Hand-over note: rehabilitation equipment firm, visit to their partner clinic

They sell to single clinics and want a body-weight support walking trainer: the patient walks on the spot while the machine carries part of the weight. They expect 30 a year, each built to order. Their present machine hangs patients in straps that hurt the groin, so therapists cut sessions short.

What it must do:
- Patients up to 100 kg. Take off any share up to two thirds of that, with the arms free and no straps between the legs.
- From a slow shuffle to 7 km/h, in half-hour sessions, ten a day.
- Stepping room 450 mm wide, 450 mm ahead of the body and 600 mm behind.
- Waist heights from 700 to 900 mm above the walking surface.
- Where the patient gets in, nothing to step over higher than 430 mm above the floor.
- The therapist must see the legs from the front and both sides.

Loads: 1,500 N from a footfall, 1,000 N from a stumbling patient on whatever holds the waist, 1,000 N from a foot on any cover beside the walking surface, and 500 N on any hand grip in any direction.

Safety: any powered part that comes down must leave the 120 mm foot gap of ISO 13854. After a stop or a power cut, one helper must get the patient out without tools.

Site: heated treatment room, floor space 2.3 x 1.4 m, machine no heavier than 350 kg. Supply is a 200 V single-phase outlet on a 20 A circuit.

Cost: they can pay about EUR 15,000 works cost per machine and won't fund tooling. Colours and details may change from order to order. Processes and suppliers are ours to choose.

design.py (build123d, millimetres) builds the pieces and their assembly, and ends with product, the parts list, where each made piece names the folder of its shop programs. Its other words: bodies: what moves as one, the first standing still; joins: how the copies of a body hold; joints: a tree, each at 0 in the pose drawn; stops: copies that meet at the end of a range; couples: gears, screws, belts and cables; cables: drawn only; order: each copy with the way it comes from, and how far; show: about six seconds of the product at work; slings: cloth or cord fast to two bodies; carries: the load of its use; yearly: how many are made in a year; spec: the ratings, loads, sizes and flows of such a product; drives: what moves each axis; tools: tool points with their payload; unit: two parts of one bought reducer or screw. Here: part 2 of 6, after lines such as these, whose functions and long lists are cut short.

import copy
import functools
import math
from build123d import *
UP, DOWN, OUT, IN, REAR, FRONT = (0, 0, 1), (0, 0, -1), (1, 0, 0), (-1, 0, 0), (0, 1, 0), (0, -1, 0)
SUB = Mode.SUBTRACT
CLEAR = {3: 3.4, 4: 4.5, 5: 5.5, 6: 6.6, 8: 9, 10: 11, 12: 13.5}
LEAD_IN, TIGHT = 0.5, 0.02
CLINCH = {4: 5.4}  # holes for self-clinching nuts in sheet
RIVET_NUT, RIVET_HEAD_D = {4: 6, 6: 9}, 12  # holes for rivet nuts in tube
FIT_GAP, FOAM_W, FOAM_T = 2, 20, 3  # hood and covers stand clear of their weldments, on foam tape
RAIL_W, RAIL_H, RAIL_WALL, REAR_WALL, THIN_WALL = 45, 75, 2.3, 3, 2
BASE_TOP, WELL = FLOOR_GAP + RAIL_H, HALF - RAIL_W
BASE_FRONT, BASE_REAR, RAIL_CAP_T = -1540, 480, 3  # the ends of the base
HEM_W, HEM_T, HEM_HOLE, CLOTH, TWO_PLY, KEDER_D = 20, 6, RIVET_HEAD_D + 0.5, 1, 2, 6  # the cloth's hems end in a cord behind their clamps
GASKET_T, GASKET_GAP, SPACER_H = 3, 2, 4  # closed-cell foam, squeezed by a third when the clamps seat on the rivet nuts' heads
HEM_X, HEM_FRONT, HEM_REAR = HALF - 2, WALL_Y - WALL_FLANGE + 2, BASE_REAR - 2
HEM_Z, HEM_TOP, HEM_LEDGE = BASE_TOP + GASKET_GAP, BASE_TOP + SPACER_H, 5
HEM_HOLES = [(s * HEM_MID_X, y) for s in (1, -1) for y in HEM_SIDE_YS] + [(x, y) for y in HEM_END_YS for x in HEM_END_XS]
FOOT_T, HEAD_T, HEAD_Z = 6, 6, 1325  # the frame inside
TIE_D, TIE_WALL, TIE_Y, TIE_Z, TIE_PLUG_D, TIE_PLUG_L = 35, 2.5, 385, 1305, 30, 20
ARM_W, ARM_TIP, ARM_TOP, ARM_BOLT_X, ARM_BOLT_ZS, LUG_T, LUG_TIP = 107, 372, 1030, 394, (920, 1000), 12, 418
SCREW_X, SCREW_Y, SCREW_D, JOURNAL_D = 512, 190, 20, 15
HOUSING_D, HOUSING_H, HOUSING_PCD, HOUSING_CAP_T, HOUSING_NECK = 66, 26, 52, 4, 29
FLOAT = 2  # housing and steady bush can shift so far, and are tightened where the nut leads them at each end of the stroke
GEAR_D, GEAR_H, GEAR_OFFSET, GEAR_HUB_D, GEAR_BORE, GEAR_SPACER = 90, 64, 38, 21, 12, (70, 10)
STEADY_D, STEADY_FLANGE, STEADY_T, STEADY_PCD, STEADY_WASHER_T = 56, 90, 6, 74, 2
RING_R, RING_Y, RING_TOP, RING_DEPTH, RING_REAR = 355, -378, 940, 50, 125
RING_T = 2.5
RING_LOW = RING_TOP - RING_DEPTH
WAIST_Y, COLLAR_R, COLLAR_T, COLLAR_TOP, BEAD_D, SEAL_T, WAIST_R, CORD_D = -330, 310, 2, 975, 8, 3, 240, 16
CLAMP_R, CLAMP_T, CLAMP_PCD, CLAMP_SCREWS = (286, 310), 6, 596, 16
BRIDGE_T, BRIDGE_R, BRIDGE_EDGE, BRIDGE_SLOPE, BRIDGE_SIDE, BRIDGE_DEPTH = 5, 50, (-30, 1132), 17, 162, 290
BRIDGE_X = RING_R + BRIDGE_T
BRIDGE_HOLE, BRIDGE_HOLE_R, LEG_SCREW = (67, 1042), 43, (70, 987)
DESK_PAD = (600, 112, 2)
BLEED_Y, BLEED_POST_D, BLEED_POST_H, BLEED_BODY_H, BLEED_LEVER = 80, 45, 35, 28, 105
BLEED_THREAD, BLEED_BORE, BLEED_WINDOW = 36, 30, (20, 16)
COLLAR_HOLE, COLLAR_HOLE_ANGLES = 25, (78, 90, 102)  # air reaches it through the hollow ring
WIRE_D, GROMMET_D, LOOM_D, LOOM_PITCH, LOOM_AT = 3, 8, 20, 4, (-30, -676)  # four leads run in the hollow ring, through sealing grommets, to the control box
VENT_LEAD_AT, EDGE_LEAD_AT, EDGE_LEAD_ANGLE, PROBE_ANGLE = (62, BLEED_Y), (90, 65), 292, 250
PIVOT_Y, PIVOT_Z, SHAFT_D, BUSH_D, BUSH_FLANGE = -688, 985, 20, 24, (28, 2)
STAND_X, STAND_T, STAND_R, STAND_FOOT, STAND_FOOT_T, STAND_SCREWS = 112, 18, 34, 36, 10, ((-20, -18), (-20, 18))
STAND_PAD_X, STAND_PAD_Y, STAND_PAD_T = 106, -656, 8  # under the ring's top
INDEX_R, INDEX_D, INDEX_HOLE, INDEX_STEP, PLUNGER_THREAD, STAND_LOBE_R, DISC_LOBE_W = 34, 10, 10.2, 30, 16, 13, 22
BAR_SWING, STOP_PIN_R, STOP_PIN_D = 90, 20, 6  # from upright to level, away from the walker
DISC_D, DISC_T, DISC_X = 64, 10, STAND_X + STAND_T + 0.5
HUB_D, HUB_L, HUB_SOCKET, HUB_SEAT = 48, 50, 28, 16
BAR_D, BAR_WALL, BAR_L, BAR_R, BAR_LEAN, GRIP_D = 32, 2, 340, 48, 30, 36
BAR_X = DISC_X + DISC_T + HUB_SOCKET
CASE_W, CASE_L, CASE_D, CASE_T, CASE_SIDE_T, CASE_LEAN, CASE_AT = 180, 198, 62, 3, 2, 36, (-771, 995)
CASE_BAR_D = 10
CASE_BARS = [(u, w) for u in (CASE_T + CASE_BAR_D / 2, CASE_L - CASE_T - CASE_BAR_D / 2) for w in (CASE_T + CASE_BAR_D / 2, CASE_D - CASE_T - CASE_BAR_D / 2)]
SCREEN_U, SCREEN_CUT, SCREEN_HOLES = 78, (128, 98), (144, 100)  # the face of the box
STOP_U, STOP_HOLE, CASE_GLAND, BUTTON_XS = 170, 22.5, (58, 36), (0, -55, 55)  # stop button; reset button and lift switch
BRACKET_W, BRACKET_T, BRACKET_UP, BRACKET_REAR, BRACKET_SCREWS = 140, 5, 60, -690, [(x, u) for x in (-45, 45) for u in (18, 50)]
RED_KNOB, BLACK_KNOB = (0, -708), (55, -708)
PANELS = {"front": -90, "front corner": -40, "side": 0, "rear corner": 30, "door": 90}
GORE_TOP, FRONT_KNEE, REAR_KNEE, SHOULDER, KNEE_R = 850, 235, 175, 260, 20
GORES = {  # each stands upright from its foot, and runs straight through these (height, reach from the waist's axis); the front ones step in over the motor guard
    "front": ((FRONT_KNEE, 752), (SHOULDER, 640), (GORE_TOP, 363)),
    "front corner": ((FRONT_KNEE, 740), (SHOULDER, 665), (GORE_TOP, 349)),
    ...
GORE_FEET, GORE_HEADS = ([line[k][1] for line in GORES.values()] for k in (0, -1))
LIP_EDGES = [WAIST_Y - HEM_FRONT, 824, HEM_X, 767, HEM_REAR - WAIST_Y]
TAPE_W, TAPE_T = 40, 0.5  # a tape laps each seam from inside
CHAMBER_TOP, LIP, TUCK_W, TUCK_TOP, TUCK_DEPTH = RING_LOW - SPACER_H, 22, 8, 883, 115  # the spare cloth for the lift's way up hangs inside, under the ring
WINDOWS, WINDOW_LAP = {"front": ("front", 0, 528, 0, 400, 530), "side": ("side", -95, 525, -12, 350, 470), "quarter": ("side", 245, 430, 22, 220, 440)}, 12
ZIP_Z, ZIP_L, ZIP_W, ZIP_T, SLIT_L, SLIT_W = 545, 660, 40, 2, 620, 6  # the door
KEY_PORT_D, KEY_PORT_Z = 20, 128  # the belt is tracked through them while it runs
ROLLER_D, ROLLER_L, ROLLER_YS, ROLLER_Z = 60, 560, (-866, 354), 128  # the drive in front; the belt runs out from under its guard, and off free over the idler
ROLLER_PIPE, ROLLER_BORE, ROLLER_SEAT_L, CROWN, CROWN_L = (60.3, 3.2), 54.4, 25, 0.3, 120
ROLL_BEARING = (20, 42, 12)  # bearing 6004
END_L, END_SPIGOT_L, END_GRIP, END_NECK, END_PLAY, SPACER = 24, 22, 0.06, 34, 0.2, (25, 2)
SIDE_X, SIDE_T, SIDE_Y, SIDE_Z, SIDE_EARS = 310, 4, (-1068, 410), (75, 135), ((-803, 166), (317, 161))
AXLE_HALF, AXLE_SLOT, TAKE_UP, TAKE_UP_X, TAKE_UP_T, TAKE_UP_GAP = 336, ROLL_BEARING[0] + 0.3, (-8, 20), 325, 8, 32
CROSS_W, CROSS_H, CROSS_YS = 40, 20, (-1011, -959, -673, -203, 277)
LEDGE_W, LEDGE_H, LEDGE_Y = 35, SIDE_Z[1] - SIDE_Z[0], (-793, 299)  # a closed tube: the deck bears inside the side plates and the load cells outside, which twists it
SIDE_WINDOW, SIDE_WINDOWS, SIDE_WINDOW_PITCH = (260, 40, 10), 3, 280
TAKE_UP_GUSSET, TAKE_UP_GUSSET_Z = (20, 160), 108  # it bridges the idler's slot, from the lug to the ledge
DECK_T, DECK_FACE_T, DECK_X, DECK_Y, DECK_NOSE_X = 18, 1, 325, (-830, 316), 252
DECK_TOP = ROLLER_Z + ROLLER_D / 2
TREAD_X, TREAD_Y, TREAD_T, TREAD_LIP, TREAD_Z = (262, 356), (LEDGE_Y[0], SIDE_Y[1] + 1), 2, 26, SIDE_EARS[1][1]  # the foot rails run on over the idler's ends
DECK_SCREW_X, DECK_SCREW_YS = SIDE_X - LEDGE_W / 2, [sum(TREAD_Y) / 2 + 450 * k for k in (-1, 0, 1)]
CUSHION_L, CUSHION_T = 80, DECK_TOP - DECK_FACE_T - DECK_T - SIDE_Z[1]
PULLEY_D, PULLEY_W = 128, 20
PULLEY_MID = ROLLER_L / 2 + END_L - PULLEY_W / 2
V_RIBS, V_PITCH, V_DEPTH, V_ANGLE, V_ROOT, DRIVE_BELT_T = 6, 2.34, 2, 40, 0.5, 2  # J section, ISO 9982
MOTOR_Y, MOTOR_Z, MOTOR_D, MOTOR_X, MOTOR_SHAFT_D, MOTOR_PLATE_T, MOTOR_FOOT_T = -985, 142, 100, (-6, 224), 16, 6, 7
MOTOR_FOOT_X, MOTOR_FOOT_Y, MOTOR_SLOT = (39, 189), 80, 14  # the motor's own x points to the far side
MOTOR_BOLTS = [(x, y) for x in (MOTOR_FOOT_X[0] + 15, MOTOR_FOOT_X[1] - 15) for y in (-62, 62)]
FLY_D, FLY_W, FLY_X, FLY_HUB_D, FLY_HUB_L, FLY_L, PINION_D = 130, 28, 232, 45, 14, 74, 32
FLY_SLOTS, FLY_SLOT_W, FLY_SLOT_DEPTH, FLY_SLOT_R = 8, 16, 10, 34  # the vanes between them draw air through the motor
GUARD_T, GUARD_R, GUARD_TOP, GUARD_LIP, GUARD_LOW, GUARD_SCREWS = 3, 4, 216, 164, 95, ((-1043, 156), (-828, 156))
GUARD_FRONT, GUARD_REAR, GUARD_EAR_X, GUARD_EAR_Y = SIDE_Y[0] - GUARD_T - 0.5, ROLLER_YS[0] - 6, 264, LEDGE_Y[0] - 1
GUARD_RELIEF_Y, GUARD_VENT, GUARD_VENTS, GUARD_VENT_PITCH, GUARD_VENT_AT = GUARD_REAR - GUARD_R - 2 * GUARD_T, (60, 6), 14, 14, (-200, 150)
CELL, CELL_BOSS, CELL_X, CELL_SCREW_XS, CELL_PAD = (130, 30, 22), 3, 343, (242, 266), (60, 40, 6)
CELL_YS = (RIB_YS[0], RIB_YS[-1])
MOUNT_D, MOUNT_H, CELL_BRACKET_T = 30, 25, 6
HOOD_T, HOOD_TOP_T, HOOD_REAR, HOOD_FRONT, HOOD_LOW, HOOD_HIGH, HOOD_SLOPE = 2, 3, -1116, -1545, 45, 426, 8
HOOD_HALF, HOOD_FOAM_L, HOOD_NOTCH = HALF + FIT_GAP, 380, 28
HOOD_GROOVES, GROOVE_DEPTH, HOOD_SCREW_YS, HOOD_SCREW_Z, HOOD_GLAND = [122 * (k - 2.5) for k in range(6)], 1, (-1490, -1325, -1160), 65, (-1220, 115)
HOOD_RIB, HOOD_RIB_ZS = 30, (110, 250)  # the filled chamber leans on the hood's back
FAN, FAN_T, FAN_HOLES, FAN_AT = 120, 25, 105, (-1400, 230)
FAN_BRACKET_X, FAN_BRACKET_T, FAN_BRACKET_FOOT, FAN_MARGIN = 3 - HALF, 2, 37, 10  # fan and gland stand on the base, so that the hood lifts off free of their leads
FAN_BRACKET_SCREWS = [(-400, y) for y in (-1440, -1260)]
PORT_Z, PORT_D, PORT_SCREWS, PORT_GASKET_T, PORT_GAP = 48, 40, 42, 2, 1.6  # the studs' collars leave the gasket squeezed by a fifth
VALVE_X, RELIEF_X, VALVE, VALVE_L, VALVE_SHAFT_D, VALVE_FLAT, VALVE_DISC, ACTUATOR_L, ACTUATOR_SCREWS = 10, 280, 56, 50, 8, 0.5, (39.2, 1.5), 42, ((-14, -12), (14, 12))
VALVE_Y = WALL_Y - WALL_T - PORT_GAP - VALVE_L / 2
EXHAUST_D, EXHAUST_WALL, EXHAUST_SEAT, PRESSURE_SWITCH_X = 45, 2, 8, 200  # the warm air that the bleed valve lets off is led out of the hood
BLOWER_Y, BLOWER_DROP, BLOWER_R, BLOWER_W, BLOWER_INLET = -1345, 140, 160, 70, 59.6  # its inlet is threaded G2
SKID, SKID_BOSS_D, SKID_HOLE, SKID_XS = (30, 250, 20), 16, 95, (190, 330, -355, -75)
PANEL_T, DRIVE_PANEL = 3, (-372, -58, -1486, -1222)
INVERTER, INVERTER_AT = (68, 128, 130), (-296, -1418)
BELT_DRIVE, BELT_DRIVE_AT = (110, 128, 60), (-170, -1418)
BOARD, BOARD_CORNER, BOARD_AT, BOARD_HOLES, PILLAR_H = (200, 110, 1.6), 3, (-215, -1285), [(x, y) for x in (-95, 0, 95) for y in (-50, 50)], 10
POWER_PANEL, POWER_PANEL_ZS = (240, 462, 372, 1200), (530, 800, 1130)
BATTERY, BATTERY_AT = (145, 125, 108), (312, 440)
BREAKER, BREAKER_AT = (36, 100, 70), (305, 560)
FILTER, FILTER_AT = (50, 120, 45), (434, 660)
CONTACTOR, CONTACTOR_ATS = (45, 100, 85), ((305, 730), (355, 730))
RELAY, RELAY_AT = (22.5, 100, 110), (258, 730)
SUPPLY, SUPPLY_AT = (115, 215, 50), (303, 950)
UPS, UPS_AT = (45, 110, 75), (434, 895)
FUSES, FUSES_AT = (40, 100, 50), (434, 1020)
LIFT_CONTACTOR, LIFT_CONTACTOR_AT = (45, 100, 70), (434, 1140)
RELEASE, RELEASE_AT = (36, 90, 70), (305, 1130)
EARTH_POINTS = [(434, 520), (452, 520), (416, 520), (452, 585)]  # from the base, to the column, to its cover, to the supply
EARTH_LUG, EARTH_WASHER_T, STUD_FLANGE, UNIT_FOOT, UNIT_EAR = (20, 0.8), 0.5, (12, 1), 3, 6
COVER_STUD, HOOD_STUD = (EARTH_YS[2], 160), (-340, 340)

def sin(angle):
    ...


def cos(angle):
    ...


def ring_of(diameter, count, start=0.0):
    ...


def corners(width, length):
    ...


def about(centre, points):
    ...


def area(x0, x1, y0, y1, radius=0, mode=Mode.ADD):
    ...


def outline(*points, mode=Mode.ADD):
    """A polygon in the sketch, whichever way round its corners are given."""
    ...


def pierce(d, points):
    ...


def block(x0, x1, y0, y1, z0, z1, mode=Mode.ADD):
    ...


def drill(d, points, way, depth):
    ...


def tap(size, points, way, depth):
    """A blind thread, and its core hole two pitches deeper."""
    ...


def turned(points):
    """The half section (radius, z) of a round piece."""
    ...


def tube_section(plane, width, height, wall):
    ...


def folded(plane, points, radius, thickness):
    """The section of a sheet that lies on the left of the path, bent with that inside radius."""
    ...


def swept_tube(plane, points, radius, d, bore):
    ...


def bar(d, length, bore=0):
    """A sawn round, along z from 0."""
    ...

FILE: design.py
def make_thrust_cap():
    with BuildPart() as cap:
        with BuildSketch():
            Circle(HOUSING_D / 2 + 2)
            pierce(HOUSING_NECK, [(0, 0)])
            pierce(CLEAR[6], ring_of(HOUSING_PCD, 4, 45))
        extrude(amount=HOUSING_CAP_T)
    return cap.part


def make_gear_spacer():
    with BuildPart() as spacer:
        with BuildSketch():
            Circle(GEAR_SPACER[0] / 2)
            pierce(HOUSING_NECK + 3, [(0, 0)])
            pierce(CLEAR[6], ring_of(HOUSING_PCD, 4, 45))
        extrude(amount=GEAR_SPACER[1])
    return spacer.part


def steady_section():
    bore, pilot, rim, c = JOURNAL_D / 2 + 0.1, STEADY_D / 2, STEADY_FLANGE / 2, LEAD_IN
    return [(bore + c, -HEAD_T), (pilot - c, -HEAD_T), (pilot, c - HEAD_T), (pilot, 0), (rim, 0), (rim, STEADY_T - c), (rim - c, STEADY_T), (bore, STEADY_T), (bore, c - HEAD_T)]


def make_steady_bush():
    with BuildPart() as bush:
        revolve(turned(steady_section()), Axis.Z)
        drill(5 + 2 * FLOAT, [(x, y, STEADY_T) for x, y in ring_of(STEADY_PCD, 3)], DOWN, STEADY_T)
    return bush.part


# ---------------------------------------------------------------- waist ring

def ring_plan(bore):
    with BuildSketch() as plan:
        with Locations((0, RING_Y)):
            Circle(RING_R)
        area(-RING_R, RING_R, RING_Y, RING_REAR)
        pierce(bore, [(0, WAIST_Y)])
    return plan.sketch


def clamp_holes():
    return ring_of(CLAMP_PCD, CLAMP_SCREWS, 180 / CLAMP_SCREWS)


STAND_HOLES = [(s * (STAND_X + x), PIVOT_Y + y) for s in (1, -1) for x, y in STAND_SCREWS]


def make_ring_top():
    with BuildPart() as plate:
        with BuildSketch():
            add(ring_plan(2 * COLLAR_R + 0.1))
            pierce(CLEAR[8], [*STAND_HOLES, RED_KNOB])
            pierce(CLEAR[6], [BLACK_KNOB])
            pierce(BLEED_THREAD, [(0, BLEED_Y)])
            pierce(GROMMET_D, [VENT_LEAD_AT])
            pierce(LOOM_D, [LOOM_AT])
        extrude(amount=RING_T)
    return plate.part


def make_stand_pad():
    with BuildPart() as pad:
        with BuildSketch():
            area(-STAND_PAD_X, STAND_PAD_X, RING_Y - RING_R, STAND_PAD_Y)
            with Locations((0, RING_Y)):
                Circle(RING_R - RING_T - 2, mode=Mode.INTERSECT)
            area(LOOM_AT[0] - LOOM_D / 2 - 3, LOOM_AT[0] + LOOM_D / 2 + 3, LOOM_AT[1] - LOOM_D / 2 - 3, WAIST_Y, 8, SUB)
            pierce(8, [*STAND_HOLES, RED_KNOB])
            pierce(6, [BLACK_KNOB])
        extrude(amount=STAND_PAD_T)
    return pad.part


def make_ring_bottom():
    with BuildPart() as plate:
        with BuildSketch():
            add(ring_plan(2 * CLAMP_R[0]))
            pierce(RIVET_NUT[6], about((0, WAIST_Y), clamp_holes()))
            pierce(GROMMET_D, [EDGE_LEAD_AT])
        extrude(amount=RING_T)
    return plate.part


def make_ring_rim():
    with BuildPart() as rim:
        with BuildSketch():
            for radius, mode in ((RING_R, Mode.ADD), (RING_R - RING_T, SUB)):
                with BuildLine():
                    Polyline((-radius, 0), (-radius, RING_REAR - RING_Y), (radius, RING_REAR - RING_Y), (radius, 0))
                    ThreePointArc((radius, 0), (0, -radius), (-radius, 0))
                make_face(mode=mode)
        extrude(amount=RING_DEPTH - 2 * RING_T, dir=UP)
    return rim.part


def make_ring_back():
    with BuildPart() as back:
        with BuildSketch():
            area(RING_T - RING_R, RING_R - RING_T, RING_LOW + RING_T, RING_TOP - RING_T)
        extrude(amount=RING_T)
    return back.part


def make_collar():
    with BuildPart() as collar:
        add(bar(2 * COLLAR_R, COLLAR_TOP - RING_LOW - RING_T, 2 * (COLLAR_R - COLLAR_T)))
        for d, angle in [(COLLAR_HOLE, a) for a in COLLAR_HOLE_ANGLES] + [(GROMMET_D, a) for a in (EDGE_LEAD_ANGLE, PROBE_ANGLE)]:
            drill(d, [(COLLAR_R * cos(angle), COLLAR_R * sin(angle), RING_DEPTH / 2 - RING_T)], (-cos(angle), -sin(angle), 0), 2 * COLLAR_T)
    return collar.part


def make_collar_bead():
    with BuildPart() as bead:
        Torus(COLLAR_R + BEAD_D / 2, BEAD_D / 2)
    return bead.part


DESK = Plane((0, *BRIDGE_EDGE), x_dir=OUT, z_dir=(0, -sin(BRIDGE_SLOPE), cos(BRIDGE_SLOPE)))


def make_bridge():
    flat = BRIDGE_X - BRIDGE_R - BRIDGE_T
    knee = [DESK.from_local_coords((0, v, -BRIDGE_R - BRIDGE_T)) for v in (0, BRIDGE_SIDE)]
    with BuildPart() as bridge:
        with BuildSketch(DESK):
            with BuildLine():
                Polyline((-flat, BRIDGE_SIDE), (-flat, 0), (flat, 0), (flat, BRIDGE_SIDE))
                ThreePointArc((flat, BRIDGE_SIDE), (0, BRIDGE_DEPTH), (-flat, BRIDGE_SIDE))
            make_face()
        extrude(amount=BRIDGE_T, dir=-DESK.z_dir)
        with BuildSketch(Plane(DESK.from_local_coords((flat, 0, 0)), x_dir=DESK.y_dir, z_dir=OUT)):
            area(0, BRIDGE_SIDE, -BRIDGE_T, 0)
        revolve(axis=Axis(DESK.from_local_coords((flat, 0, -BRIDGE_R - BRIDGE_T)), DESK.y_dir), revolution_arc=90)
        with BuildSketch(Plane.YZ.offset(RING_R)):
            outline((knee[0].Y, RING_LOW), (knee[1].Y, RING_LOW), (knee[1].Y, knee[1].Z), (knee[0].Y, knee[0].Z))
            with BuildLine():
                left, right = BRIDGE_HOLE[0] - BRIDGE_HOLE_R, BRIDGE_HOLE[0] + BRIDGE_HOLE_R
                Polyline((left, BRIDGE_HOLE[1]), (left, ARM_TOP), (right, ARM_TOP), (right, BRIDGE_HOLE[1]))
                CenterArc(BRIDGE_HOLE, BRIDGE_HOLE_R, 0, 180)
            make_face(mode=SUB)
            pierce(8, [LEG_SCREW])  # takes an eye bolt for the hoist, and then a plain screw
        extrude(amount=BRIDGE_T)
        mirror(about=Plane.YZ)
    return bridge.part


def make_bridge_lug():
    """In (x, z)."""
    with BuildPart() as lug:
        with BuildSketch() as side:
            area(BRIDGE_X, LUG_TIP, RING_LOW, ARM_TOP - 8)
            fillet(side.vertices().group_by(Axis.X)[-1], 6)
            pierce(12, [(ARM_BOLT_X, z) for z in ARM_BOLT_ZS])
        extrude(amount=LUG_T)
    return lug.part


def make_desk_pad():
    with BuildPart() as pad:
        with BuildSketch():
            area(-DESK_PAD[0] / 2, DESK_PAD[0] / 2, 1, DESK_PAD[1], 2)
        extrude(amount=DESK_PAD[2])
    return pad.part


def clamp_ring(thickness, hole):
    with BuildPart() as ring:
        with BuildSketch():
            Circle(CLAMP_R[1])
            Circle(CLAMP_R[0], mode=SUB)
            pierce(hole, clamp_holes())
        extrude(amount=thickness)
    return ring.part


def make_clamp_ring():
    return clamp_ring(CLAMP_T, CLEAR[6])


def make_ring_gasket():
    return clamp_ring(GASKET_T, HEM_HOLE)


def make_vent_post():
    return bar(BLEED_POST_D, BLEED_POST_H, BLEED_THREAD)


def seal_path():
    """The seal's underside (radius, z), from the waist out over the collar's bead."""
    hem, bead, skirt = RING_TOP + 1, COLLAR_R + BEAD_D, COLLAR_R - TIGHT
    return [(WAIST_R, hem), (WAIST_R, hem + 15), (COLLAR_R - 45, hem + 15), (COLLAR_R - 12, COLLAR_TOP), (bead, COLLAR_TOP), (bead, COLLAR_TOP - 11), (skirt, COLLAR_TOP - 18), (skirt, hem)]


def make_waist_seal():
    with BuildPart() as seal:
        revolve(folded(Plane.XZ, seal_path(), BEAD_D / 2, SEAL_T), Axis.Z)
    return seal.part


# ---------------------------------------------------------------- handlebar and control box

def make_pivot_stand():
    """x along the shaft, the origin on its axis at the inner face."""
    drop, flank = PIVOT_Z - RING_TOP, math.degrees(math.asin((STAND_R - STAND_LOBE_R) / INDEX_R))
    with BuildPart() as stand:
        with BuildSketch(Plane.YZ):
            Circle(STAND_R)
            with Locations((0, INDEX_R)):
                Circle(STAND_LOBE_R)
            outline(*[(s * r * cos(flank), z + r * sin(flank)) for s in (1, -1) for r, z in ((STAND_R, 0), (STAND_LOBE_R, INDEX_R))[::s]])
            area(-STAND_R, STAND_R, -drop, 0)
            pierce(BUSH_D, [(0, 0)])
            pierce(PLUNGER_THREAD, [(0, INDEX_R)])
            pierce(STOP_PIN_D - TIGHT, [(0, -STOP_PIN_R)])
        extrude(amount=STAND_T)
        block(-STAND_FOOT, 0, -STAND_R, STAND_R, -drop, STAND_FOOT_T - drop)
        drill(CLEAR[8], [(x, y, -drop) for x, y in STAND_SCREWS], UP, STAND_FOOT_T)
    return stand.part


def bush_section():
    bore, seat, rim, c = SHAFT_D / 2, BUSH_D / 2 + TIGHT, BUSH_FLANGE[0] / 2, LEAD_IN
    return [(bore, 0), (seat - c, 0), (seat, c), (seat, STAND_T), (rim, STAND_T), (rim, STAND_T + BUSH_FLANGE[1]), (bore + c, STAND_T + BUSH_FLANGE[1]), (bore, STAND_T + BUSH_FLANGE[1] - c)]


def make_pivot_bush():
    with BuildPart() as bush:
        revolve(turned(bush_section()), Axis.Z)
    return bush.part


SHAFT_HALF = DISC_X + DISC_T + HUB_L - 8


def pivot_shaft_section():
    r, length, c = SHAFT_D / 2 - 0.03, 2 * SHAFT_HALF, 0.4
    return [(0, 0), (r - c, 0), (r, c), (r, length - c), (r - c, length), (0, length)]


def make_pivot_shaft():
    with BuildPart() as shaft:
        revolve(turned(pivot_shaft_section()), Axis.Z)
    return shaft.part


def make_index_disc():
    """The handlebar's leg points along +y."""
    with BuildPart() as disc:
        with BuildSketch():
            Circle(DISC_D / 2)
            SlotArc(CenterArc((0, 0), INDEX_R, 90 - BAR_SWING, BAR_SWING, mode=Mode.PRIVATE), DISC_LOBE_W)
            pierce(SHAFT_D + 0.6, [(0, 0)])
            pierce(INDEX_HOLE, [(INDEX_R * sin(a), INDEX_R * cos(a)) for a in range(0, BAR_SWING + 1, INDEX_STEP)])
            SlotArc(CenterArc((0, 0), STOP_PIN_R, -89 - BAR_SWING, BAR_SWING - 2, mode=Mode.PRIVATE), STOP_PIN_D + 1.2, mode=SUB)
        extrude(amount=DISC_T)
    return disc.part


def hub_section():
    bore, rim, c = SHAFT_D / 2, HUB_D / 2, LEAD_IN
    return [(bore + c, 0), (rim - c, 0), (rim, c), (rim, HUB_L - 3), (rim - 3, HUB_L), (bore + c, HUB_L), (bore, HUB_L - c), (bore, c)]


def make_handlebar_hub():
    with BuildPart() as hub:
        revolve(turned(hub_section()), Axis.Z)
        drill(BAR_D + 0.4, [(0, HUB_D / 2, HUB_SOCKET)], FRONT, HUB_D / 2 - HUB_SEAT)
        drill(8, [(HUB_D / 2, 0, HUB_SOCKET)], IN, HUB_D / 2)
    return hub.part


BAR_PATH = [(BAR_X, HUB_SEAT), (BAR_X, BAR_L), (-BAR_X, BAR_L), (-BAR_X, HUB_SEAT)]


def make_handlebar():
    return swept_tube(Plane.XY, BAR_PATH, BAR_R, BAR_D, BAR_D - 2 * BAR_WALL)


# The control box's own frame: y up along its back, z toward its face
CASE = Plane((0, *CASE_AT), x_dir=IN, z_dir=(0, cos(CASE_LEAN), sin(CASE_LEAN)))
CASE_HALF = CASE_W / 2 - CASE_SIDE_T


def make_case_back():
    rim = CASE_D - CASE_T
    with BuildPart() as back:
        extrude(folded(Plane.YZ, [(0, rim), (0, 0), (CASE_L, 0), (CASE_L, rim)], CASE_T, CASE_T), CASE_HALF, both=True)
        drill(CLINCH[4], [(x, u, 0) for x, u in BRACKET_SCREWS], UP, CASE_T)
        drill(16.5, [(CASE_GLAND[0], 0, CASE_GLAND[1])], REAR, CASE_T)
        drill(LOOM_D, [(-LOOM_AT[0], 0, CASE_GLAND[1])], REAR, CASE_T)
    return back.part


def make_case_face():
    with BuildPart() as face:
        with BuildSketch():
            area(-CASE_HALF, CASE_HALF, 0, CASE_L)
            with Locations((0, SCREEN_U)):
                RectangleRounded(*SCREEN_CUT, 2, mode=SUB)
            pierce(CLINCH[4], about((0, SCREEN_U), corners(*SCREEN_HOLES)))
            pierce(STOP_HOLE, [(x, STOP_U) for x in BUTTON_XS])  # IEC 60947 panel holes
        extrude(amount=CASE_T)
    return face.part


def make_case_bar():
    with BuildPart() as piece:
        add(bar(CASE_BAR_D, 2 * CASE_HALF))
        tap(4, [(0, 0, 0)], UP, 10)
        tap(4, [(0, 0, 2 * CASE_HALF)], DOWN, 10)
    return piece.part


def make_case_side():
    with BuildPart() as side:
        with BuildSketch():
            area(0, CASE_L, 0, CASE_D, CASE_T)
            pierce(CLEAR[4], CASE_BARS)
        extrude(amount=CASE_SIDE_T)
    return side.part


def make_case_bracket():
    top, heel = CASE.from_local_coords((0, BRACKET_UP, -BRACKET_T)), CASE.from_local_coords((0, 0, -BRACKET_T))
    bend = heel.Y + (heel.Z - RING_TOP) * math.tan(math.radians(CASE_LEAN))
    with BuildPart() as bracket:
        extrude(folded(Plane.YZ, [(top.Y, top.Z), (bend, RING_TOP), (BRACKET_REAR, RING_TOP)], BRACKET_T, BRACKET_T), BRACKET_W / 2, both=True)
        drill(CLEAR[4], [CASE.from_local_coords(p) for p in BRACKET_SCREWS], -CASE.z_dir, BRACKET_T)
        drill(CLEAR[8], [(*RED_KNOB, RING_TOP)], UP, BRACKET_T)
        drill(CLEAR[6], [(*BLACK_KNOB, RING_TOP)], UP, BRACKET_T)
    return bracket.part


# ---------------------------------------------------------------- chamber

def seam(name, reaches, way):
    """How far across the panel it meets the next one (way 1) or the one before (-1)."""
    bearings, k = list(PANELS.values()), list(PANELS).index(name)
    if not 0 <= k + way < len(PANELS):
        return -seam(name, reaches, -way)
    turn = bearings[k + way] - bearings[k]
    return (reaches[k + way] - reaches[k] * cos(turn)) / sin(turn)


def reaches_at(z):
    def reach(line):
        return line[0][1] + sum((r1 - r0) * min(1, max(0, (z - z0) / (z1 - z0))) for (z0, r0), (z1, r1) in zip(line, line[1:]))

    return [reach(line) for line in GORES.values()]


def drawn_in(reaches, inset):
    return [reach - inset for reach in reaches]


def wall_rows():
    """Heights, each with every panel's reach, from above the foot through the spare fold to the end of the upper lip."""
    shoulder, floor, high, w = TUCK_TOP - TUCK_W, TUCK_TOP - TUCK_DEPTH, CHAMBER_TOP - CLOTH / 2, TUCK_W
    heights = [HEM_TOP + w, REAR_KNEE - KNEE_R, REAR_KNEE, REAR_KNEE + KNEE_R, FRONT_KNEE - KNEE_R, FRONT_KNEE, SHOULDER, SHOULDER + KNEE_R, GORE_TOP - KNEE_R, GORE_TOP]
    tuck = [(0, shoulder), (0, TUCK_TOP), (w, TUCK_TOP), (w, shoulder), (w, floor + w), (w, floor), (2 * w, floor), (2 * w, floor + w), (2 * w, high - w), (2 * w, high), (3 * w, high), (2 * w + LIP, high)]
    return [(z, reaches_at(z)) for z in heights] + [(z, drawn_in(GORE_HEADS, inset)) for inset, z in tuck]


def spans_of(name, rows):
    """The middle of a panel's cloth in curved spans; each has three stations of (reach, height, one seam, other seam)."""
    stations = [(reaches[list(PANELS).index(name)], z, seam(name, reaches, -1), seam(name, reaches, 1)) for z, reaches in rows]
    joints = [stations[0], *(tuple((p + q) / 2 for p, q in zip(a, b)) for a, b in zip(stations[1:-2], stations[2:-1])), stations[-1]]
    return list(zip(joints, stations[1:-1], joints[1:]))


def hanging(name):
    """A panel from hem to ring. Its lower lip turns outward and lies under the clamp strips, so that no weld is in peel."""
    return spans_of(name, [(HEM_TOP - CLOTH / 2, reaches) for reaches in (LIP_EDGES, drawn_in(GORE_FEET, -TUCK_W), GORE_FEET)] + wall_rows())


def beside(span, out):
    """The span so far outside the middle of the cloth."""
    first, last = (Vector(b[1] - a[1], a[0] - b[0]).normalized() for a, b in zip(span, span[1:]))
    ways = first, (first + last) / (1 + first.dot(last)), last
    return [(reach + way.X * out, z + way.Y * out, *seams) for (reach, z, *seams), way in zip(span, ways)]


def ruled(rims):
    """A thin solid from each span's edges, given round its section: out along one face and back along the other."""
    faces = [Face.make_surface_from_curves(a, b) for edges in rims for a, b in zip(edges, edges[1:] + edges[:1])]
    for edges, t in ((rims[0], 0), (rims[-1], 1)):
        rungs = [Edge.make_line(a @ t, b @ t) for a, b in zip(edges[:len(edges) // 2], edges[::-1])]
        faces += [Face.make_surface_from_curves(a, b) for a, b in zip(rungs, rungs[1:])]
    return Solid(Shell(faces)).fix()


def cloth(spans):
    """Ruled between its two seams; x is its reach, y runs across it."""
    def rim(span, face, k):
        return Edge.make_bezier(*[(reach, seams[k], z) for reach, z, *seams in beside(span, face * CLOTH / 2)])

    return ruled([[rim(span, face, k) for face, k in ((1, 0), (1, 1), (-1, 1), (-1, 0))] for span in spans])


def stiff_plane(name, across, z, lean=0):
    """In the middle of the cloth, where the panel runs straight to its head; its y points up the panel, its z outward."""
    (knee, foot), (_, head) = GORES[name][-2:]
    return Plane(Location(Plane((reaches_at(z)[list(PANELS).index(name)], across, z), x_dir=REAR, z_dir=(GORE_TOP - knee, 0, foot - head))) * Rot(0, 0, lean))


def window_plane(name):
    return stiff_plane(*WINDOWS[name][:4])


KEY_PORTS = [Plane((GORE_FEET[-1], s * TAKE_UP_X, KEY_PORT_Z), x_dir=REAR, z_dir=OUT) for s in (1, -1)]


def lip_holes(name):
    """The hem's screws that stand in this panel's lip."""
    points = [Vector(x, y - WAIST_Y, HEM_TOP - CLOTH / 2).rotate(Axis.Z, -PANELS[name]) for x, y in HEM_HOLES]
    edge, foot = (reaches[list(PANELS).index(name)] for reaches in (LIP_EDGES, GORE_FEET))

    def across(point, way):
        return seam(name, GORE_FEET, way) + (seam(name, LIP_EDGES, way) - seam(name, GORE_FEET, way)) * (point.X - foot) / (edge - foot)

    return [Plane(p, x_dir=OUT, z_dir=UP) for p in points if foot < p.X < edge and across(p, -1) < p.Y < across(p, 1)]


def openings(name):
    """What is cut out of the panel, as faces in the middle of its cloth."""
    cut_outs = [window_plane(window) * window_outline(window, 0) for window in WINDOWS if WINDOWS[window][0] == name]
    if name == "door":
        cut_outs += [stiff_plane(name, 0, ZIP_Z, 90) * SlotOverall(SLIT_L, SLIT_W), *(port * Circle(KEY_PORT_D / 2) for port in KEY_PORTS)]
    return cut_outs + [hole * Circle(HEM_HOLE / 2) for hole in lip_holes(name)]


def window_outline(name, lap):
    with BuildSketch() as oval:
        Ellipse(*(size / 2 + lap for size in WINDOWS[name][4:]))
    return oval.sketch


def chamber_panel(name, side=1):
    cut_outs = openings(name)
    with BuildPart() as panel:
        add(cloth(hanging(name)))
        for opening in cut_outs:
            extrude(opening, CLOTH, both=True, mode=SUB)
        if side < 0:
            mirror(about=Plane.XZ, mode=Mode.REPLACE)
    return panel.part


def chamber_window(name):
    """Clear film, welded on from inside."""
    oval = window_outline(name, WINDOW_LAP)
    with BuildPart() as film:
        extrude(oval, CLOTH / 2, both=True)
    return film.part


def seam_tape(name, side=1):
    """It laps that panel and the next, from the hem to the chamber's top; about the waist's axis."""
    after, wall = list(PANELS)[list(PANELS).index(name) + 1], wall_rows()
    high, end = wall[-1]
    rows = [(HEM_Z + CLOTH, GORE_FEET), *wall, (high, drawn_in(end, 2)), (high + CLOTH, drawn_in(end, 5))]

    def points(panel, span, k, across, out):
        return [Vector(reach, seams[k] + across, z).rotate(Axis.Z, PANELS[panel]) for reach, z, *seams in beside(span, out)]

    def face(one, other, out):
        middle = points(name, one, 1, 0, 0)
        shifts = [(a - p, b - p) for p, a, b in zip(middle, points(name, one, 1, 0, out), points(after, other, 0, 0, out))]
        mitre = [p + (a + b) * (a.dot(a) / a.dot(a + b)) for p, (a, b) in zip(middle, shifts)]
        return [Edge.make_bezier(*line) for line in (points(name, one, 1, -TAPE_W / 2, out), mitre, points(after, other, 0, TAPE_W / 2, out))]

    with BuildPart() as tape:
        add(ruled([face(*spans, -CLOTH / 2) + face(*spans, -CLOTH / 2 - TAPE_T)[::-1] for spans in zip(spans_of(name, rows), spans_of(after, rows))]))
        if side < 0:
            mirror(about=Plane.YZ, mode=Mode.REPLACE)
    return tape.part


def make_front_panel():
    return chamber_panel("front")


def make_near_front_corner_panel():
    return chamber_panel("front corner")


def make_far_front_corner_panel():
    return chamber_panel("front corner", -1)


def make_near_side_panel():
    return chamber_panel("side")


def make_far_side_panel():
    return chamber_panel("side", -1)


def make_near_rear_corner_panel():
    return chamber_panel("rear corner")


def make_far_rear_corner_panel():
    return chamber_panel("rear corner", -1)


def make_door_panel():
    return chamber_panel("door")


def make_front_window():
    return chamber_window("front")


def make_side_window():
    return chamber_window("side")


def make_quarter_window():
    return chamber_window("quarter")


def hem_outline():
    area(-HEM_X, HEM_X, HEM_FRONT, HEM_REAR, 2)
    pierce(HEM_HOLE, HEM_HOLES)


def chamber_plan(reaches):
    """The corners of the gores, about the waist's axis."""
    near = [Vector(reach, seam(name, reaches, 1)).rotate(Axis.Z, bearing) for (name, bearing), reach in list(zip(PANELS.items(), reaches))[:-1]]
    return [(p.X, p.Y) for p in near] + [(-p.X, p.Y) for p in near[::-1]]


def make_chamber_hem():
    """It is welded under the panels' lower lips, and gives the gasket an unbroken face."""
    with BuildPart() as hem:
        with BuildSketch():
            hem_outline()
            outline(*about((0, WAIST_Y), chamber_plan(drawn_in(GORE_FEET, HEM_LEDGE))), mode=SUB)
        extrude(amount=CLOTH)
    return hem.part


def make_chamber_top():
    """It laps the panels' upper lips, in shear; about the waist's axis."""
    with BuildPart() as top:
        with BuildSketch():
            outline(*chamber_plan(drawn_in(GORE_HEADS, 1.5 * TUCK_W)))
            pierce(2 * (CLAMP_R[0] - KEDER_D - 1), [(0, 0)])
            pierce(HEM_HOLE, clamp_holes())
        extrude(amount=TWO_PLY)
    return top.part


# ---------------------------------------------------------------- treadmill

def make_side_plate():
    """In (y, z). The axles' slots are open at the top, so that the rollers lift out for a new belt."""
    (first, last), (low, top), ((front, front_top), (rear, rear_top)) = SIDE_Y, SIDE_Z, SIDE_EARS
    with BuildPart() as plate:
        with BuildSketch():
            outline((first, low), (last, low), (last, rear_top), (rear, rear_top), (rear, top), (front, top), (front, front_top), (first, front_top))
            with Locations((ROLLER_YS[0], front_top)):
                SlotCenterToCenter(2 * (front_top - ROLLER_Z), AXLE_SLOT, rotation=90, mode=SUB)
            area(ROLLER_YS[1] + TAKE_UP[0] - AXLE_SLOT / 2, ROLLER_YS[1] + TAKE_UP[1] + AXLE_SLOT / 2, ROLLER_Z - AXLE_SLOT / 2, rear_top + AXLE_SLOT, AXLE_SLOT / 2, SUB)
            with Locations((sum(CELL_YS) / 2, (low + top) / 2)), GridLocations(SIDE_WINDOW_PITCH, 0, SIDE_WINDOWS, 1):
                RectangleRounded(*SIDE_WINDOW, mode=SUB)
            pierce(5, GUARD_SCREWS)
        extrude(amount=SIDE_T)
    return plate.part


def make_cross_tube():
    with BuildPart() as tube:
        extrude(tube_section(Plane.YZ, CROSS_W, CROSS_H, THIN_WALL), SIDE_X + SIDE_T + 8, both=True)
    return tube.part


def make_deck_ledge():
    with BuildPart() as ledge:
        extrude(tube_section(Plane.XZ.offset(-LEDGE_Y[0]), LEDGE_W, LEDGE_H, THIN_WALL), LEDGE_Y[1] - LEDGE_Y[0], dir=REAR)
        drill(RIVET_NUT[6], [(0, y, LEDGE_H / 2) for y in DECK_SCREW_YS], DOWN, THIN_WALL)
    return ledge.part


def make_cell_bracket():
    with BuildPart() as bracket:
        with BuildSketch() as plan:
            area(SIDE_X + SIDE_T - CELL_X, 18, -25, 25)
            fillet(plan.vertices().group_by(Axis.X)[-1], 12)
            pierce(CLEAR[8], [(0, 0)])
        extrude(amount=CELL_BRACKET_T)
    return bracket.part


def make_take_up_lug():
    """In (x, z)."""
    with BuildPart() as lug:
        with BuildSketch():
            area(SIDE_X + SIDE_T, AXLE_HALF + 2, ROLLER_Z - 32, ROLLER_Z + 16)
            pierce(CLEAR[8], [(TAKE_UP_X, ROLLER_Z)])
        extrude(amount=TAKE_UP_T)
    return lug.part


def make_take_up_gusset():
    """From the corner of side plate and lug, which it leaves free for their weld."""
    width, length = TAKE_UP_GUSSET
    with BuildPart() as gusset:
        with BuildSketch():
            outline((0, -SIDE_T), (SIDE_T, 0), (width, 0), (width, -length / 2), (SIDE_T, -length), (0, -length))
        extrude(amount=SIDE_T)
    return gusset.part


def make_motor_plate():
    with BuildPart() as plate:
        with BuildSketch():
            area(MOTOR_FOOT_X[0] - 5, MOTOR_FOOT_X[1] + 5, -74, 74, 6)
            area(MOTOR_FOOT_X[0] + 30, MOTOR_FOOT_X[1] - 30, -36, 36, 10, SUB)
            pierce(CLEAR[8], MOTOR_BOLTS)
        extrude(amount=MOTOR_PLATE_T)
    return plate.part


def roller_outside():
    """Crowned, so that the belt tracks."""
    r = ROLLER_D / 2
    return [(r - CROWN, 0), (r, CROWN_L), (r, ROLLER_L - CROWN_L), (r - CROWN, ROLLER_L)]


def make_roller_tube():
    seat, bore, far = ROLLER_BORE / 2, ROLLER_PIPE[0] / 2 - ROLLER_PIPE[1], ROLLER_L - ROLLER_SEAT_L
    with BuildPart() as tube:
        revolve(turned([*roller_outside(), (seat, ROLLER_L), (seat, far), (bore, far), (bore, ROLLER_SEAT_L), (seat, ROLLER_SEAT_L), (seat, 0)]), Axis.Z)
    return tube.part


def end_section(pulley=False):
    """z = 0 is the end of the tube."""
    spigot, collar, seat, neck, c = (ROLLER_BORE + END_GRIP) / 2, ROLLER_D / 2 - CROWN, (ROLL_BEARING[1] - TIGHT) / 2, END_NECK / 2, LEAD_IN
    rim, back, floor = PULLEY_D / 2 if pulley else collar, END_L - PULLEY_W, END_L - ROLL_BEARING[2]
    return [(neck, -END_SPIGOT_L), (spigot - 1, -END_SPIGOT_L), (spigot, 1 - END_SPIGOT_L), (spigot, 0), (collar, 0), *([(collar, back), (rim - c, back), (rim, back + c)] if pulley else []),
            (rim, END_L - c), (rim - c, END_L), (seat + c, END_L), (seat, END_L - c), (seat, floor), (neck, floor)]


def make_roller_end():
    with BuildPart() as end:
        revolve(turned(end_section()), Axis.Z)
    return end.part


def axle_section():
    r, c = ROLL_BEARING[0] / 2 - TIGHT, 0.4
    return [(0, -AXLE_HALF), (r - c, -AXLE_HALF), (r, c - AXLE_HALF), (r, AXLE_HALF - c), (r - c, AXLE_HALF), (0, AXLE_HALF)]


def make_roller_axle():
    with BuildPart() as axle:
        revolve(turned(axle_section()), Axis.Z)
        drill(8, [(ROLL_BEARING[0] / 2, 0, s * TAKE_UP_X) for s in (1, -1)], IN, ROLL_BEARING[0])
    return axle.part


def make_axle_spacer():
    return bar(SPACER[0], SIDE_X - ROLLER_L / 2 - END_L - END_PLAY, SPACER[0] - 2 * SPACER[1])


def vee_grooves(diameter, middle):
    half = V_ROOT / 2 + V_DEPTH * math.tan(math.radians(V_ANGLE / 2))
    with BuildSketch(Plane.XZ) as grooves:
        for z in vee_places(middle):
            outline((diameter / 2, z - half), (diameter / 2, z + half), (diameter / 2 - V_DEPTH, z + V_ROOT / 2), (diameter / 2 - V_DEPTH, z - V_ROOT / 2))
    return grooves.sketch


def vee_places(middle):
    return [middle + (k - (V_RIBS - 1) / 2) * V_PITCH for k in range(V_RIBS)]


def make_roller_pulley():
    with BuildPart() as pulley:
        revolve(turned(end_section(pulley=True)), Axis.Z)
        revolve(vee_grooves(PULLEY_D, END_L - PULLEY_W / 2), Axis.Z, mode=SUB)
    return pulley.part


def flywheel_section():
    bore, hub, rim, pinion, c, back = MOTOR_SHAFT_D / 2, FLY_HUB_D / 2, FLY_D / 2, PINION_D / 2, LEAD_IN, FLY_HUB_L + FLY_W
    return [(bore + c, 0), (hub - c, 0), (hub, c), (hub, FLY_HUB_L), (rim - 1, FLY_HUB_L), (rim, FLY_HUB_L + 1), (rim, back - 1), (rim - 1, back), (pinion, back), (pinion, FLY_L - c), (pinion - c, FLY_L), (bore, FLY_L), (bore, c)]


PINION_Z = PULLEY_MID - FLY_X

def make_flywheel():
    with BuildPart() as wheel:
        revolve(turned(flywheel_section()), Axis.Z)
        revolve(vee_grooves(PINION_D, PINION_Z), Axis.Z, mode=SUB)
        with BuildSketch(Plane.XY.offset(FLY_HUB_L)):
            with PolarLocations(FLY_D / 2, FLY_SLOTS):
                SlotCenterToCenter(FLY_D - 2 * FLY_SLOT_R, FLY_SLOT_W)
        extrude(amount=FLY_SLOT_DEPTH, mode=SUB)
        drill(8, [(0, FLY_HUB_D / 2, FLY_HUB_L / 2)], FRONT, FLY_HUB_D / 2)
    return wheel.part


def deck_board(thickness):
    with BuildPart() as deck:
        with BuildSketch() as plan:
            area(-DECK_X, DECK_X, *LEDGE_Y)
            area(-DECK_NOSE_X, DECK_NOSE_X, *DECK_Y)
            fillet(plan.vertices(), 8)
            pierce(CLEAR[6], [(s * DECK_SCREW_X, y) for s in (1, -1) for y in DECK_SCREW_YS])
        extrude(amount=thickness)
    return deck.part


def make_deck():
    return deck_board(DECK_T)


def make_deck_face():
    """The belt slides on it, in silicone oil."""
    return deck_board(DECK_FACE_T)


def make_deck_cushion():
    with BuildPart() as cushion:
        with BuildSketch():
            RectangleRounded(LEDGE_W, CUSHION_L, 3)
            pierce(CLEAR[6], [(0, 0)])
        extrude(amount=CUSHION_T)
    return cushion.part


def make_rail_packer():
    """It lifts the foot rail clear of the idler."""
    with BuildPart() as packer:
        with BuildSketch():
            area(-LEDGE_W / 2, LEDGE_W / 2, *LEDGE_Y, 3)
            pierce(CLEAR[6], [(0, y) for y in DECK_SCREW_YS])
        extrude(amount=TREAD_Z - DECK_TOP)
    return packer.part


def make_foot_rail():
    """About the middle screw."""
    inner, outer = (x - DECK_SCREW_X for x in TREAD_X)
    with BuildPart() as rail:
        extrude(folded(Plane.XZ, [(inner, 0), (outer - TREAD_T, 0), (outer - TREAD_T, TREAD_T - TREAD_LIP)], TREAD_T, TREAD_T), (TREAD_Y[1] - TREAD_Y[0]) / 2, both=True)
        drill(CLEAR[6], [(0, y - DECK_SCREW_YS[1], 0) for y in DECK_SCREW_YS], UP, TREAD_T)
    return rail.part


def make_motor_guard():
    """It bears a step. Its ears reach back over the pulley, and the motor's air leaves by the slots in its front."""
    half, lip, under = SIDE_X + SIDE_T, GUARD_EAR_X - GUARD_T, GUARD_TOP - GUARD_T
    flanges = [(-half, half, GUARD_FRONT + GUARD_T, GUARD_LOW), (-lip, lip, GUARD_REAR, GUARD_LIP), (-half, -GUARD_EAR_X, GUARD_EAR_Y, GUARD_LIP), (GUARD_EAR_X, half, GUARD_EAR_Y, GUARD_LIP)]
    with BuildPart() as guard:
        with BuildSketch(Plane.XY.offset(under)):
            area(-half, half, GUARD_FRONT, GUARD_EAR_Y)
            area(-GUARD_EAR_X, GUARD_EAR_X, GUARD_RELIEF_Y, GUARD_EAR_Y, mode=SUB)
            area(-lip, lip, GUARD_FRONT, GUARD_REAR)
        extrude(amount=GUARD_T)
        for first, last, y, low in flanges:
            block(first, last, y - GUARD_T, y, low, under)
        for face, radius in ((-2, GUARD_R), (-1, GUARD_R + GUARD_T)):
            fillet([edge for edge in guard.edges().filter_by(Axis.X).group_by(Axis.Z)[face] if edge.length > 3 * GUARD_T], radius)
        with BuildSketch(Plane.XZ.offset(-GUARD_FRONT)):
            with Locations(GUARD_VENT_AT), GridLocations(GUARD_VENT_PITCH, 0, GUARD_VENTS, 1):
                SlotOverall(*GUARD_VENT, rotation=90)
        extrude(amount=-GUARD_T, mode=SUB)
    return guard.part


def make_guard_cheek():
    """In (y, z)."""
    low = GUARD_SCREWS[0][1] - 10
    with BuildPart() as cheek:
        with BuildSketch():
            area(GUARD_FRONT, GUARD_EAR_Y, low, GUARD_TOP, GUARD_R + GUARD_T)
            pierce(CLEAR[5], GUARD_SCREWS)
        extrude(amount=GUARD_T)
    return cheek.part


def make_ear_cheek():
    """In (y, z). It fills the relief beside the guard's lip, and is welded to lip and ear."""
    with BuildPart() as cheek:
        with BuildSketch() as side:
            area(GUARD_RELIEF_Y, GUARD_EAR_Y, GUARD_LIP, GUARD_TOP)
            fillet(side.vertices().group_by(Axis.X)[-1].sort_by(Axis.Y)[-1], GUARD_R + GUARD_T)
        extrude(amount=GUARD_T)
    return cheek.part


# ---------------------------------------------------------------- hood, air and electrics

HOOD_LID = Plane((0, HOOD_REAR, HOOD_HIGH), x_dir=OUT, z_dir=(0, -sin(HOOD_SLOPE), cos(HOOD_SLOPE)))


def hood_height(y):
    return HOOD_HIGH - (HOOD_REAR - y) * math.tan(math.radians(HOOD_SLOPE))


def make_hood_wall():
    side, corner = HOOD_HALF + HOOD_T, HOOD_FRONT + 2 * HOOD_T
    with BuildPart() as wall:
        extrude(folded(Plane.XY.offset(HOOD_LOW), [(-side, HOOD_REAR), (-side, HOOD_FRONT), (side, HOOD_FRONT), (side, HOOD_REAR)], HOOD_T, HOOD_T), HOOD_HIGH - HOOD_LOW, dir=UP)
        with BuildSketch(Plane.YZ):
            outline((HOOD_REAR, HOOD_HIGH), (corner, hood_height(corner)), (corner, hood_height(HOOD_FRONT)), (HOOD_FRONT, hood_height(HOOD_FRONT)), (HOOD_FRONT, HOOD_HIGH))
        extrude(amount=side, both=True, mode=SUB)
        drill(CLEAR[4], [(side, y, HOOD_SCREW_Z) for y in HOOD_SCREW_YS], IN, 2 * side)
        with BuildSketch(Plane.XZ.offset(-HOOD_FRONT)):  # air intake
            with Locations((0, 220)), GridLocations(28, 0, 16, 1):
                SlotOverall(160, 8, rotation=90)
            with Locations((VALVE_X, PORT_Z)):
                Circle(EXHAUST_D / 2 + 2)
        extrude(amount=-HOOD_T, mode=SUB)
        with BuildSketch(Plane.YZ.offset(-side)):
            with Locations(FAN_AT), GridLocations(13, 0, 7, 1):
                SlotOverall(88, 8, rotation=90)
            with Locations((HOOD_GLAND[0], HOOD_LOW)):
                SlotCenterToCenter(2 * (HOOD_GLAND[1] - HOOD_LOW), HOOD_NOTCH, rotation=90)
        extrude(amount=HOOD_T, mode=SUB)
    return wall.part


def make_hood_back():
    """In (x, z)."""
    with BuildPart() as back:
        with BuildSketch():
            area(-HOOD_HALF, HOOD_HALF, BASE_TOP + FIT_GAP, hood_height(HOOD_REAR - HOOD_T))
            pierce(4, [HOOD_STUD])
        extrude(amount=HOOD_T)
    return back.part


HOOD_LID_Y = (-(HOOD_REAR - HOOD_FRONT + 2) / cos(HOOD_SLOPE), 3)


def hood_top_blank():
    with BuildPart() as blank:
        with BuildSketch():
            area(-HOOD_HALF - HOOD_T, HOOD_HALF + HOOD_T, *HOOD_LID_Y, 4)
        extrude(amount=HOOD_TOP_T)
    return blank.part


def make_hood_top():
    with BuildPart() as top:
        add(hood_top_blank())
        with BuildSketch(Plane.XZ):
            for x in HOOD_GROOVES:
                outline((x - GROOVE_DEPTH, HOOD_TOP_T), (x, HOOD_TOP_T - GROOVE_DEPTH), (x + GROOVE_DEPTH, HOOD_TOP_T))
        extrude(amount=-HOOD_LID_Y[0], both=True, mode=SUB)
    return top.part


def make_hood_rib():
    with BuildPart() as rib:
        extrude(tube_section(Plane.YZ, HOOD_RIB, HOOD_RIB, THIN_WALL), HOOD_HALF, both=True)
    return rib.part


FAN_SCREWS = about(FAN_AT, corners(FAN_HOLES, FAN_HOLES))


def make_fan_bracket():
    reach, (y, z), ear = FAN / 2 + FAN_MARGIN, FAN_AT, HOOD_NOTCH - 3
    path = [(FAN_BRACKET_X, z + reach), (FAN_BRACKET_X, BASE_TOP), (FAN_BRACKET_X + FAN_BRACKET_FOOT, BASE_TOP)]
    with BuildPart() as bracket:
        extrude(folded(Plane.XZ.offset(reach - y), path, FAN_BRACKET_T, FAN_BRACKET_T), HOOD_GLAND[0] + ear - y + reach, dir=REAR)
        with BuildSketch(Plane.YZ.offset(FAN_BRACKET_X)):
            area(y + reach, HOOD_REAR, HOOD_GLAND[1] + ear, HOOD_HIGH, 15)
            for d, points in ((FAN - 4, [FAN_AT]), (CLEAR[4], FAN_SCREWS), (16.5, [HOOD_GLAND])):
                with Locations(*points):
                    Circle(d / 2)
        extrude(amount=FAN_BRACKET_T, mode=SUB)
        drill(CLEAR[4], [(x, y, BASE_TOP) for x, y in FAN_BRACKET_SCREWS], UP, FAN_BRACKET_T)
    return bracket.part


def make_valve_body():
    """The air goes along z, the shaft along x."""
    with BuildPart() as body:
        Box(VALVE, VALVE, VALVE_L)
        drill(PORT_D, [(0, 0, VALVE_L / 2)], DOWN, VALVE_L)
        drill(VALVE_SHAFT_D, [(-VALVE / 2, 0, 0)], OUT, VALVE)
        drill(CLEAR[5], [(x, y, VALVE_L / 2) for x, y in corners(PORT_SCREWS, PORT_SCREWS)], DOWN, VALVE_L)
        tap(4, [(-VALVE / 2, y, z) for y, z in ACTUATOR_SCREWS], OUT, 9)
        drill(EXHAUST_D + 0.2, [(0, 0, -VALVE_L / 2)], UP, EXHAUST_SEAT)
        drill(4, [(0, -VALVE / 2, (EXHAUST_SEAT - VALVE_L) / 2)], REAR, VALVE / 2)
    return body.part


EXHAUST_Y = VALVE_Y - VALVE_L / 2 + EXHAUST_SEAT


def make_exhaust_pipe():
    return bar(EXHAUST_D, EXHAUST_Y - BASE_FRONT + 1, EXHAUST_D - 2 * EXHAUST_WALL)


VALVE_SHAFT_Z, DISC_SCREWS, ACTUATOR_FLAT = (-VALVE / 2 - 20, VALVE / 2 - 1), (-9, 9), 17


def valve_shaft_section():
    (low, high), r, c = VALVE_SHAFT_Z, VALVE_SHAFT_D / 2 - 0.025, 0.4
    return [(0, low), (r - c, low), (r, low + c), (r, high - c), (r - c, high), (0, high)]


def make_valve_shaft():
    r = VALVE_SHAFT_D / 2
    with BuildPart() as shaft:
        revolve(turned(valve_shaft_section()), Axis.Z)
        block(VALVE_FLAT, r, -r, r, -PORT_D / 2, PORT_D / 2, SUB)
        block(r - 1, r, -r, r, VALVE_SHAFT_Z[0], VALVE_SHAFT_Z[0] + ACTUATOR_FLAT, SUB)  # flat for the actuator
        drill(3, [(VALVE_FLAT, 0, z) for z in DISC_SCREWS], IN, VALVE_SHAFT_D)
    return shaft.part


def make_valve_disc():
    with BuildPart() as disc:
        with BuildSketch():
            Circle(VALVE_DISC[0] / 2)
            pierce(CLEAR[3], [(x, 0) for x in DISC_SCREWS])
        extrude(amount=VALVE_DISC[1])
    return disc.part


def make_port_gasket():
    with BuildPart() as gasket:
        with BuildSketch():
            RectangleRounded(VALVE, VALVE, 3)
            pierce(PORT_D, [(0, 0)])
            pierce(7, corners(PORT_SCREWS, PORT_SCREWS))
        extrude(amount=PORT_GASKET_T)
    return gasket.part


def ears(size):
    """Where the two screws of a panel unit stand."""
    return [(0, s * (size[1] / 2 - UNIT_EAR)) for s in (1, -1)]


DRIVE_UNITS = ((INVERTER, INVERTER_AT), (BELT_DRIVE, BELT_DRIVE_AT))
RAISED_UNITS = ((BREAKER, BREAKER_AT), (RELEASE, RELEASE_AT))
POWER_UNITS = ((BATTERY, BATTERY_AT), (FILTER, FILTER_AT), *((CONTACTOR, place) for place in CONTACTOR_ATS), (RELAY, RELAY_AT), (SUPPLY, SUPPLY_AT), (UPS, UPS_AT), (FUSES, FUSES_AT), (LIFT_CONTACTOR, LIFT_CONTACTOR_AT))
DRIVE_PANEL_SCREWS = [(x, BLOWER_Y + s * SKID_HOLE) for x in SKID_XS[2:] for s in (1, -1)]


def make_drive_panel():
    with BuildPart() as panel:
        with BuildSketch():
            area(*DRIVE_PANEL, 5)
            pierce(CLEAR[8], DRIVE_PANEL_SCREWS)
            pierce(CLINCH[4], [p for size, place in DRIVE_UNITS for p in about(place, ears(size))])
            pierce(3, about(BOARD_AT, BOARD_HOLES))
        extrude(amount=PANEL_T)
    return panel.part


def make_power_panel():
    """In (y, z)."""
    with BuildPart() as panel:
        with BuildSketch():
            area(*POWER_PANEL, 5)
            pierce(CLEAR[4], [(TIE_Y, z) for z in POWER_PANEL_ZS])
            pierce(CLINCH[4], [p for size, place in POWER_UNITS + RAISED_UNITS for p in about(place, ears(size))] + EARTH_POINTS)
        extrude(amount=PANEL_T)
    return panel.part


def make_controller_board():
    with BuildPart() as board:
        with BuildSketch():
            RectangleRounded(*BOARD[:2], BOARD_CORNER)
            pierce(3.2, BOARD_HOLES)
        extrude(amount=BOARD[2])
    return board.part


# ---------------------------------------------------------------- bought parts

CAP_HEAD = {3: 5.5, 4: 7, 5: 8.5, 6: 10, 8: 13, 10: 16, 12: 18}
